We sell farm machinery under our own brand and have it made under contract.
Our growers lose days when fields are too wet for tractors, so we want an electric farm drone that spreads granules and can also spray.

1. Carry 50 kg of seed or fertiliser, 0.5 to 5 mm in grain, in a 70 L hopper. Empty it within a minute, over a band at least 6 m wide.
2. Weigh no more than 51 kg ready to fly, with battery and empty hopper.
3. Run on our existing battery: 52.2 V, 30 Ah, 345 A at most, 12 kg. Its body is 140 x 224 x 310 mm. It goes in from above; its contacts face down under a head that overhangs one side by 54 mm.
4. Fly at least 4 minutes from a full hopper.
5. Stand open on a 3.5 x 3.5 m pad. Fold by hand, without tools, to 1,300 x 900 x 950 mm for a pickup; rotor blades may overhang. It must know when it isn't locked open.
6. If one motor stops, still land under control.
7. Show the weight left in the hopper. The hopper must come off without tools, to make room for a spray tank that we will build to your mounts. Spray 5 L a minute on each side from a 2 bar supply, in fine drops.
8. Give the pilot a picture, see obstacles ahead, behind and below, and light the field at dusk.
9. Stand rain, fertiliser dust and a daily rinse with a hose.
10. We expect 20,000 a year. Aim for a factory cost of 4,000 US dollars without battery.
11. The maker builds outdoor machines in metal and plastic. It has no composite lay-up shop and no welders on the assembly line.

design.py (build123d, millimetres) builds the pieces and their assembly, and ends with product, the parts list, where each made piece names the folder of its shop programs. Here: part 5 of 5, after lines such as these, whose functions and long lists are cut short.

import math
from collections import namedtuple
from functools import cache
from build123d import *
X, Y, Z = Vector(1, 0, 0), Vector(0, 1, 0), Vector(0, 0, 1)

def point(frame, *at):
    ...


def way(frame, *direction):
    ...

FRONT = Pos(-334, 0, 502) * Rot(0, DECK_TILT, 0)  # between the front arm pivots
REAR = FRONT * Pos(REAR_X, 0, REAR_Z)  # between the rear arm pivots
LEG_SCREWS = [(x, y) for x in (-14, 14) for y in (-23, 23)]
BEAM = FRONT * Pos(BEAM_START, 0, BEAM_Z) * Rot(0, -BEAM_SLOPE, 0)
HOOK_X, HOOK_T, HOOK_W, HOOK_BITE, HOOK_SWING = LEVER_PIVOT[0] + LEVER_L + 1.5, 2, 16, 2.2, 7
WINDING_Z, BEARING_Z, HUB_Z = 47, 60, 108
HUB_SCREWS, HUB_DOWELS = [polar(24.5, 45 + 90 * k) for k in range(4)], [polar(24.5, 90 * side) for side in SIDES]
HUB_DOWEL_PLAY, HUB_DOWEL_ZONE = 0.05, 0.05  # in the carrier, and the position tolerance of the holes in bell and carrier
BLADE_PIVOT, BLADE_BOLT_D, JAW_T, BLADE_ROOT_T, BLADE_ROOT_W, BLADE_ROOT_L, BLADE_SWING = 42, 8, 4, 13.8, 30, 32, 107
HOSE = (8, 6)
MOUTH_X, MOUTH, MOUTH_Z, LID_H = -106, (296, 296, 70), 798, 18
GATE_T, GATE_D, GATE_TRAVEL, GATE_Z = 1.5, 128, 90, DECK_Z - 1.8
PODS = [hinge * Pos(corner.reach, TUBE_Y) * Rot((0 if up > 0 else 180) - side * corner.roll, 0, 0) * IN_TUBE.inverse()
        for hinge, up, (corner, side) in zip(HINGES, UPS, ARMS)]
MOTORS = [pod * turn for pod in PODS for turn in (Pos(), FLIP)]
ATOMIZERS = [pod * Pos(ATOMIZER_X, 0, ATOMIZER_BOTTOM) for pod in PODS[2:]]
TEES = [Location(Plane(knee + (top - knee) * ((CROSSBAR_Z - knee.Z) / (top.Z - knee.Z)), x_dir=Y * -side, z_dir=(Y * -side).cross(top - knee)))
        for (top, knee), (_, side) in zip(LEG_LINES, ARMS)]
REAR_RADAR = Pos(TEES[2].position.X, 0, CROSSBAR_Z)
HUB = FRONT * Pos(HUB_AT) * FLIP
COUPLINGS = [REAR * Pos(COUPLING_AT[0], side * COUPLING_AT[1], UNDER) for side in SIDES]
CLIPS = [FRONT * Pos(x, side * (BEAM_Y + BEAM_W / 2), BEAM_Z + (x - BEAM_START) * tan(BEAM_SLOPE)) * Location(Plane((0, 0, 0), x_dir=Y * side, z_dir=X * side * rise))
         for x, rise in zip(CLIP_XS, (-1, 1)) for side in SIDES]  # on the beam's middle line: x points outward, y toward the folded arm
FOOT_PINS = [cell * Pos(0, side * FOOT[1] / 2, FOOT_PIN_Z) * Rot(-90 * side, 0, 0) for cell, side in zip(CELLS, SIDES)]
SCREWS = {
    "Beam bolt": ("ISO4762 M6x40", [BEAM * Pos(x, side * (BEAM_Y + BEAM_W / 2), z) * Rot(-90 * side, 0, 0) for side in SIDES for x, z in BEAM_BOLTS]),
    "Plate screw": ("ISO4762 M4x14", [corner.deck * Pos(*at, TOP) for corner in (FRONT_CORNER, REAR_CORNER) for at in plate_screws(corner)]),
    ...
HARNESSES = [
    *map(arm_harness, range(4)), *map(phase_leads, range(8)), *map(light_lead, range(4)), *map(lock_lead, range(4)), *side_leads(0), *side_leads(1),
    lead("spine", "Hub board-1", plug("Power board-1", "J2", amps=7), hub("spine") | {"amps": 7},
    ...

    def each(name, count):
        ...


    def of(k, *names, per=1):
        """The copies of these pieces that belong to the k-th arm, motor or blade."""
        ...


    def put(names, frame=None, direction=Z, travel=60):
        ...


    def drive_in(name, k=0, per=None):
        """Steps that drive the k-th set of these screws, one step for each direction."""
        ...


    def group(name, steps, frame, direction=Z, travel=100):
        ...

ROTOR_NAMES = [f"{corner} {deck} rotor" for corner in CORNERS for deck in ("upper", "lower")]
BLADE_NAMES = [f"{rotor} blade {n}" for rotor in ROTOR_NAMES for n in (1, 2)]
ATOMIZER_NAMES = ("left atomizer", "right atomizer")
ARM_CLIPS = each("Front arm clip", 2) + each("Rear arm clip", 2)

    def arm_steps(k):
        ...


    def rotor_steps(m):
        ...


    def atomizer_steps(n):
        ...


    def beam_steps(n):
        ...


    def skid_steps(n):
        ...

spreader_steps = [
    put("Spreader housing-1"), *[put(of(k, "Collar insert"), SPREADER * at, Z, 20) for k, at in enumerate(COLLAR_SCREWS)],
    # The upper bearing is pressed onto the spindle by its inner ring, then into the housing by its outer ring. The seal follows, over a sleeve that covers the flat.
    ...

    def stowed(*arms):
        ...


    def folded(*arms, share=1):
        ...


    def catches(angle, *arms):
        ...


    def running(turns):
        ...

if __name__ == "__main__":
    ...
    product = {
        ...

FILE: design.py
        "drives": [
            *[{"joint": name, "by": of(m, "Stator", "Magnet can"), "rated": 10, "peak": 18, "speed": 15000} for m, name in enumerate(ROTOR_NAMES)],
            *[{"joint": name, "by": of(n, "Atomizer motor", "Atomizer shaft"), "rated": 0.08, "peak": 0.15, "speed": 60000} for n, name in enumerate(ATOMIZER_NAMES)],
            {"joint": "spreader disc", "by": ["Spreader motor-1", "Spreader motor shaft-1"], "rated": 1.85, "peak": 3.2, "speed": 7800},
            {"joint": "gate", "by": ["Gate servo-1", "Servo output-1"], "rated": 2.5, "peak": 8, "speed": 150},
            {"joint": "camera tilt", "by": ["Camera gimbal-1", "Camera-1"], "rated": 0.05, "peak": 0.1, "speed": 90},
            {"joint": "radar scan", "by": ["Radar base-1", "Radar array-1"], "rated": 0.02, "peak": 0.05, "speed": 5400},
        ],
        "tools": [{"on": "Hopper-1", "at": [MOUTH_X, 0, 520], "payload_kg": 50}],
        "balances": True,
        "carries": [{"on": ["Hopper-1"], "newtons": 490}],
        # VBAT: battery, 52.2 V, 280 A in loaded hover; the battery's own switch cuts everything. The power board gives each speed controller an XT90 feed.
        # The flight board holds the eight drives together to the battery's 345 A; a single drive may take its peak for seconds.
        # Fused on the power board: VSPRAY1, VSPRAY2 (3 A) for the atomizers' drivers; through the spine VNOSE and VAUX (2 A), one for each hub converter, and VSPREAD (7 A) for the disc's driver.
        # +12V (hub converter, 3.3 A): flight and radio boards, radars, cameras, RTK aerials, load cells. +12V_AUX (second converter, 3.3 A): lamps, gate servo, flight board.
        # Each rotor motor has its speed controller and phase leads; the lower one feeds the arm's light, the upper one reads its lock switch.
        # The arm harnesses carry feeds, command lines, and coax or atomizer lead and hose.
        # PWM1 to PWM8: a throttle line of its own to each speed controller. MCAN (125 kbit/s, which its star bears): their telemetry, the arm locks and the battery's gauge; nothing else is on it.
        # CAN (500 kbit/s): sensors, radio, atomizers and spreader. LIGHT switches the lamps, GATE sets the servo.
        "harnesses": HARNESSES,
        "order": [
            put("Front frame-1"), *beam_steps(0), *beam_steps(1), put("Rear frame-1", FRONT, -Z, 150), *drive_in("Beam bolt"),
            *skid_steps(0), *skid_steps(1),
            *[{"put": [f"Socket screw-{n + 1}"], "path": [way(at, Z) * 25, way(at, X) * math.copysign(40, LEG_SCREWS[n % 4][0])]} for n, at in enumerate(SCREWS["Socket screw"][1])],
            *[step for n in (0, 1) for step in (put(of(2 * n, "Tee body") + of(2 * n + 1, "Tee cap"), TEES[2 * n], -Z), put(of(n, "Crossbar"), TEES[2 * n]),
                                                put(of(2 * n, "Tee cap") + of(2 * n + 1, "Tee body"), TEES[2 * n]))],
            *drive_in("Tee screw"), *drive_in("Crossbar screw"),
            put("Rear radar-1", REAR_RADAR), put("Radar strap-1", REAR_RADAR, -Z), *drive_in("Strap screw"),
            *[step for k, clip in enumerate(ARM_CLIPS) for step in group(f"clip {k + 1}", [put(clip), put(of(k, "Clip liner"), CLIPS[k], Z, 30)], CLIPS[k], X, 40)], *drive_in("Clip screw"),
            put(each("Hose coupling", 2), REAR, -Z, 30), put(each("Bulkhead nut", 2), REAR, Z, 80),
            put(each("Plate dowel", 4), FRONT),
            *group("power board", [put("Power board-1"), put("Battery socket-1", REAR)], REAR), *drive_in("Power board screw"),
            put(each("Load cell", 2), BEAM), *drive_in("Cell screw", 0, 4),
            put("Hub board-1", HUB), *drive_in("Board screw", 0, 6),
            *[step for k in range(4) for step in arm_steps(k)],  # a stand carries each arm until its pivot is in
            *[step for m in range(8) for step in rotor_steps(m)],
            *atomizer_steps(0), *atomizer_steps(1),
            *[step for n, board in enumerate(("Flight board-1", "Radio board-1"))
              for step in group(f"module {n + 1}", [put(of(n, "Module hood")), put(of(n, "Board damper", per=2), FRONT, -Z), put(board, FRONT, -Z), *drive_in("Board screw", 3 + n, 2)], FRONT)],
            *[put(of(k, name), PODS[k], side) for k in (0, 1) for name, side in (("Rod aerial", -Z), ("Aerial screw", Y))],
            put("Stereo camera-1", FRONT), *[put(of(n, "Lamp") + of(n, "Lamp lens", per=2), FRONT, -X) for n in (0, 1)], *drive_in("Shelf screw"),
            put(["Camera gimbal-1", "Camera-1"], FRONT, -Z), *drive_in("Camera screw"),
            put(["Radar base-1", "Radar array-1", "Radar dome-1"], FRONT), *drive_in("Radar screw"),
            put("Front plate-1", FRONT), *group("rear plate", [put("Rear plate-1"), put(each("Cable bush", 2), REAR, -Z), put(each("RTK aerial", 2), REAR), *drive_in("RTK screw")], REAR), *drive_in("Plate screw"), *drive_in("Tongue screw"),
            put(each("Arm pivot", 4), FRONT, Z, 90), put(each("Pivot screw", 4), FRONT, -Z, 35),
            *drive_in("Lever bolt"),
            put(each("Battery guide", 2), REAR, -X), *drive_in("Guide screw"),
            put("Power gasket-1", REAR), put("Power lid-1", REAR), *drive_in("Power lid screw"),
            put("Load cell-3", FRONT), *drive_in("Cell screw", 2, 2),
            *[put(of(m, "Pod cover"), MOTORS[m], -Y, 90) for m in range(8)], *drive_in("Pod screw"),
            put("Nose cover-1", FRONT, Z, 280), put("Tail cover-1", REAR, Z, 80), *drive_in("Cover screw"),
            {"group": "chin", "steps": [put("Chin cover-1"), put("Payload socket-1", FRONT, -Z), put("Bulkhead nut-3", FRONT, Z, 90)]},
            {"put": ["@chin"], "path": [way(FRONT, -Z) * 4, way(FRONT, X) * 52, way(FRONT, -Z) * 100]}, *drive_in("Chin screw"),
            *group("hopper", spreader_steps, FRONT, Z, 700), *[put(of(n, "Hopper pin"), at, Z, 40) for n, at in enumerate(FOOT_PINS)],
            put(["Battery-1", "Battery catch-1"], REAR, Z, 400),
        ],
        "show": [
            {"move": stowed(0, 1, 2, 3) | catches(HOOK_SWING, 0, 1, 2, 3) | {"gate": GATE_TRAVEL}, "seconds": 0.7},
            *[{"move": folded(k, k + 1, share=share), "seconds": 0.7} for k, share in ((0, 1), (2, 1), (2, 0), (0, 0))],
            {"move": dict.fromkeys(BLADE_NAMES, 0) | catches(0, 0, 1, 2, 3), "seconds": 0.7},
            {"move": {**running(2), "radar scan": 720, "camera tilt": 80, "gate": 0}, "seconds": 1.5, "steady": True},
            {"move": {**running(5), "radar scan": 1440, "camera tilt": 0}, "seconds": 1.5, "steady": True},
        ],
        "tolerances": {name: {"features": [{"at": at + Z * z, "size": "H7", "position": HUB_DOWEL_ZONE} for at in HUB_DOWELS]}
                       for name, z in (("Motor bell", HUB_Z - JAW_T / 2), ("Blade carrier", JAW_T / 2))},
        "spec": {"grams": 51000, "volts": 52.2,
                 "flows": [{"of": "water", "bar": 2, "in": point(coupling, 0, 0, -18), "out": point(atomizer, 9, 0, 0), "bore": HOSE[1]} for coupling, atomizer in zip(COUPLINGS, ATOMIZERS)]},
    }
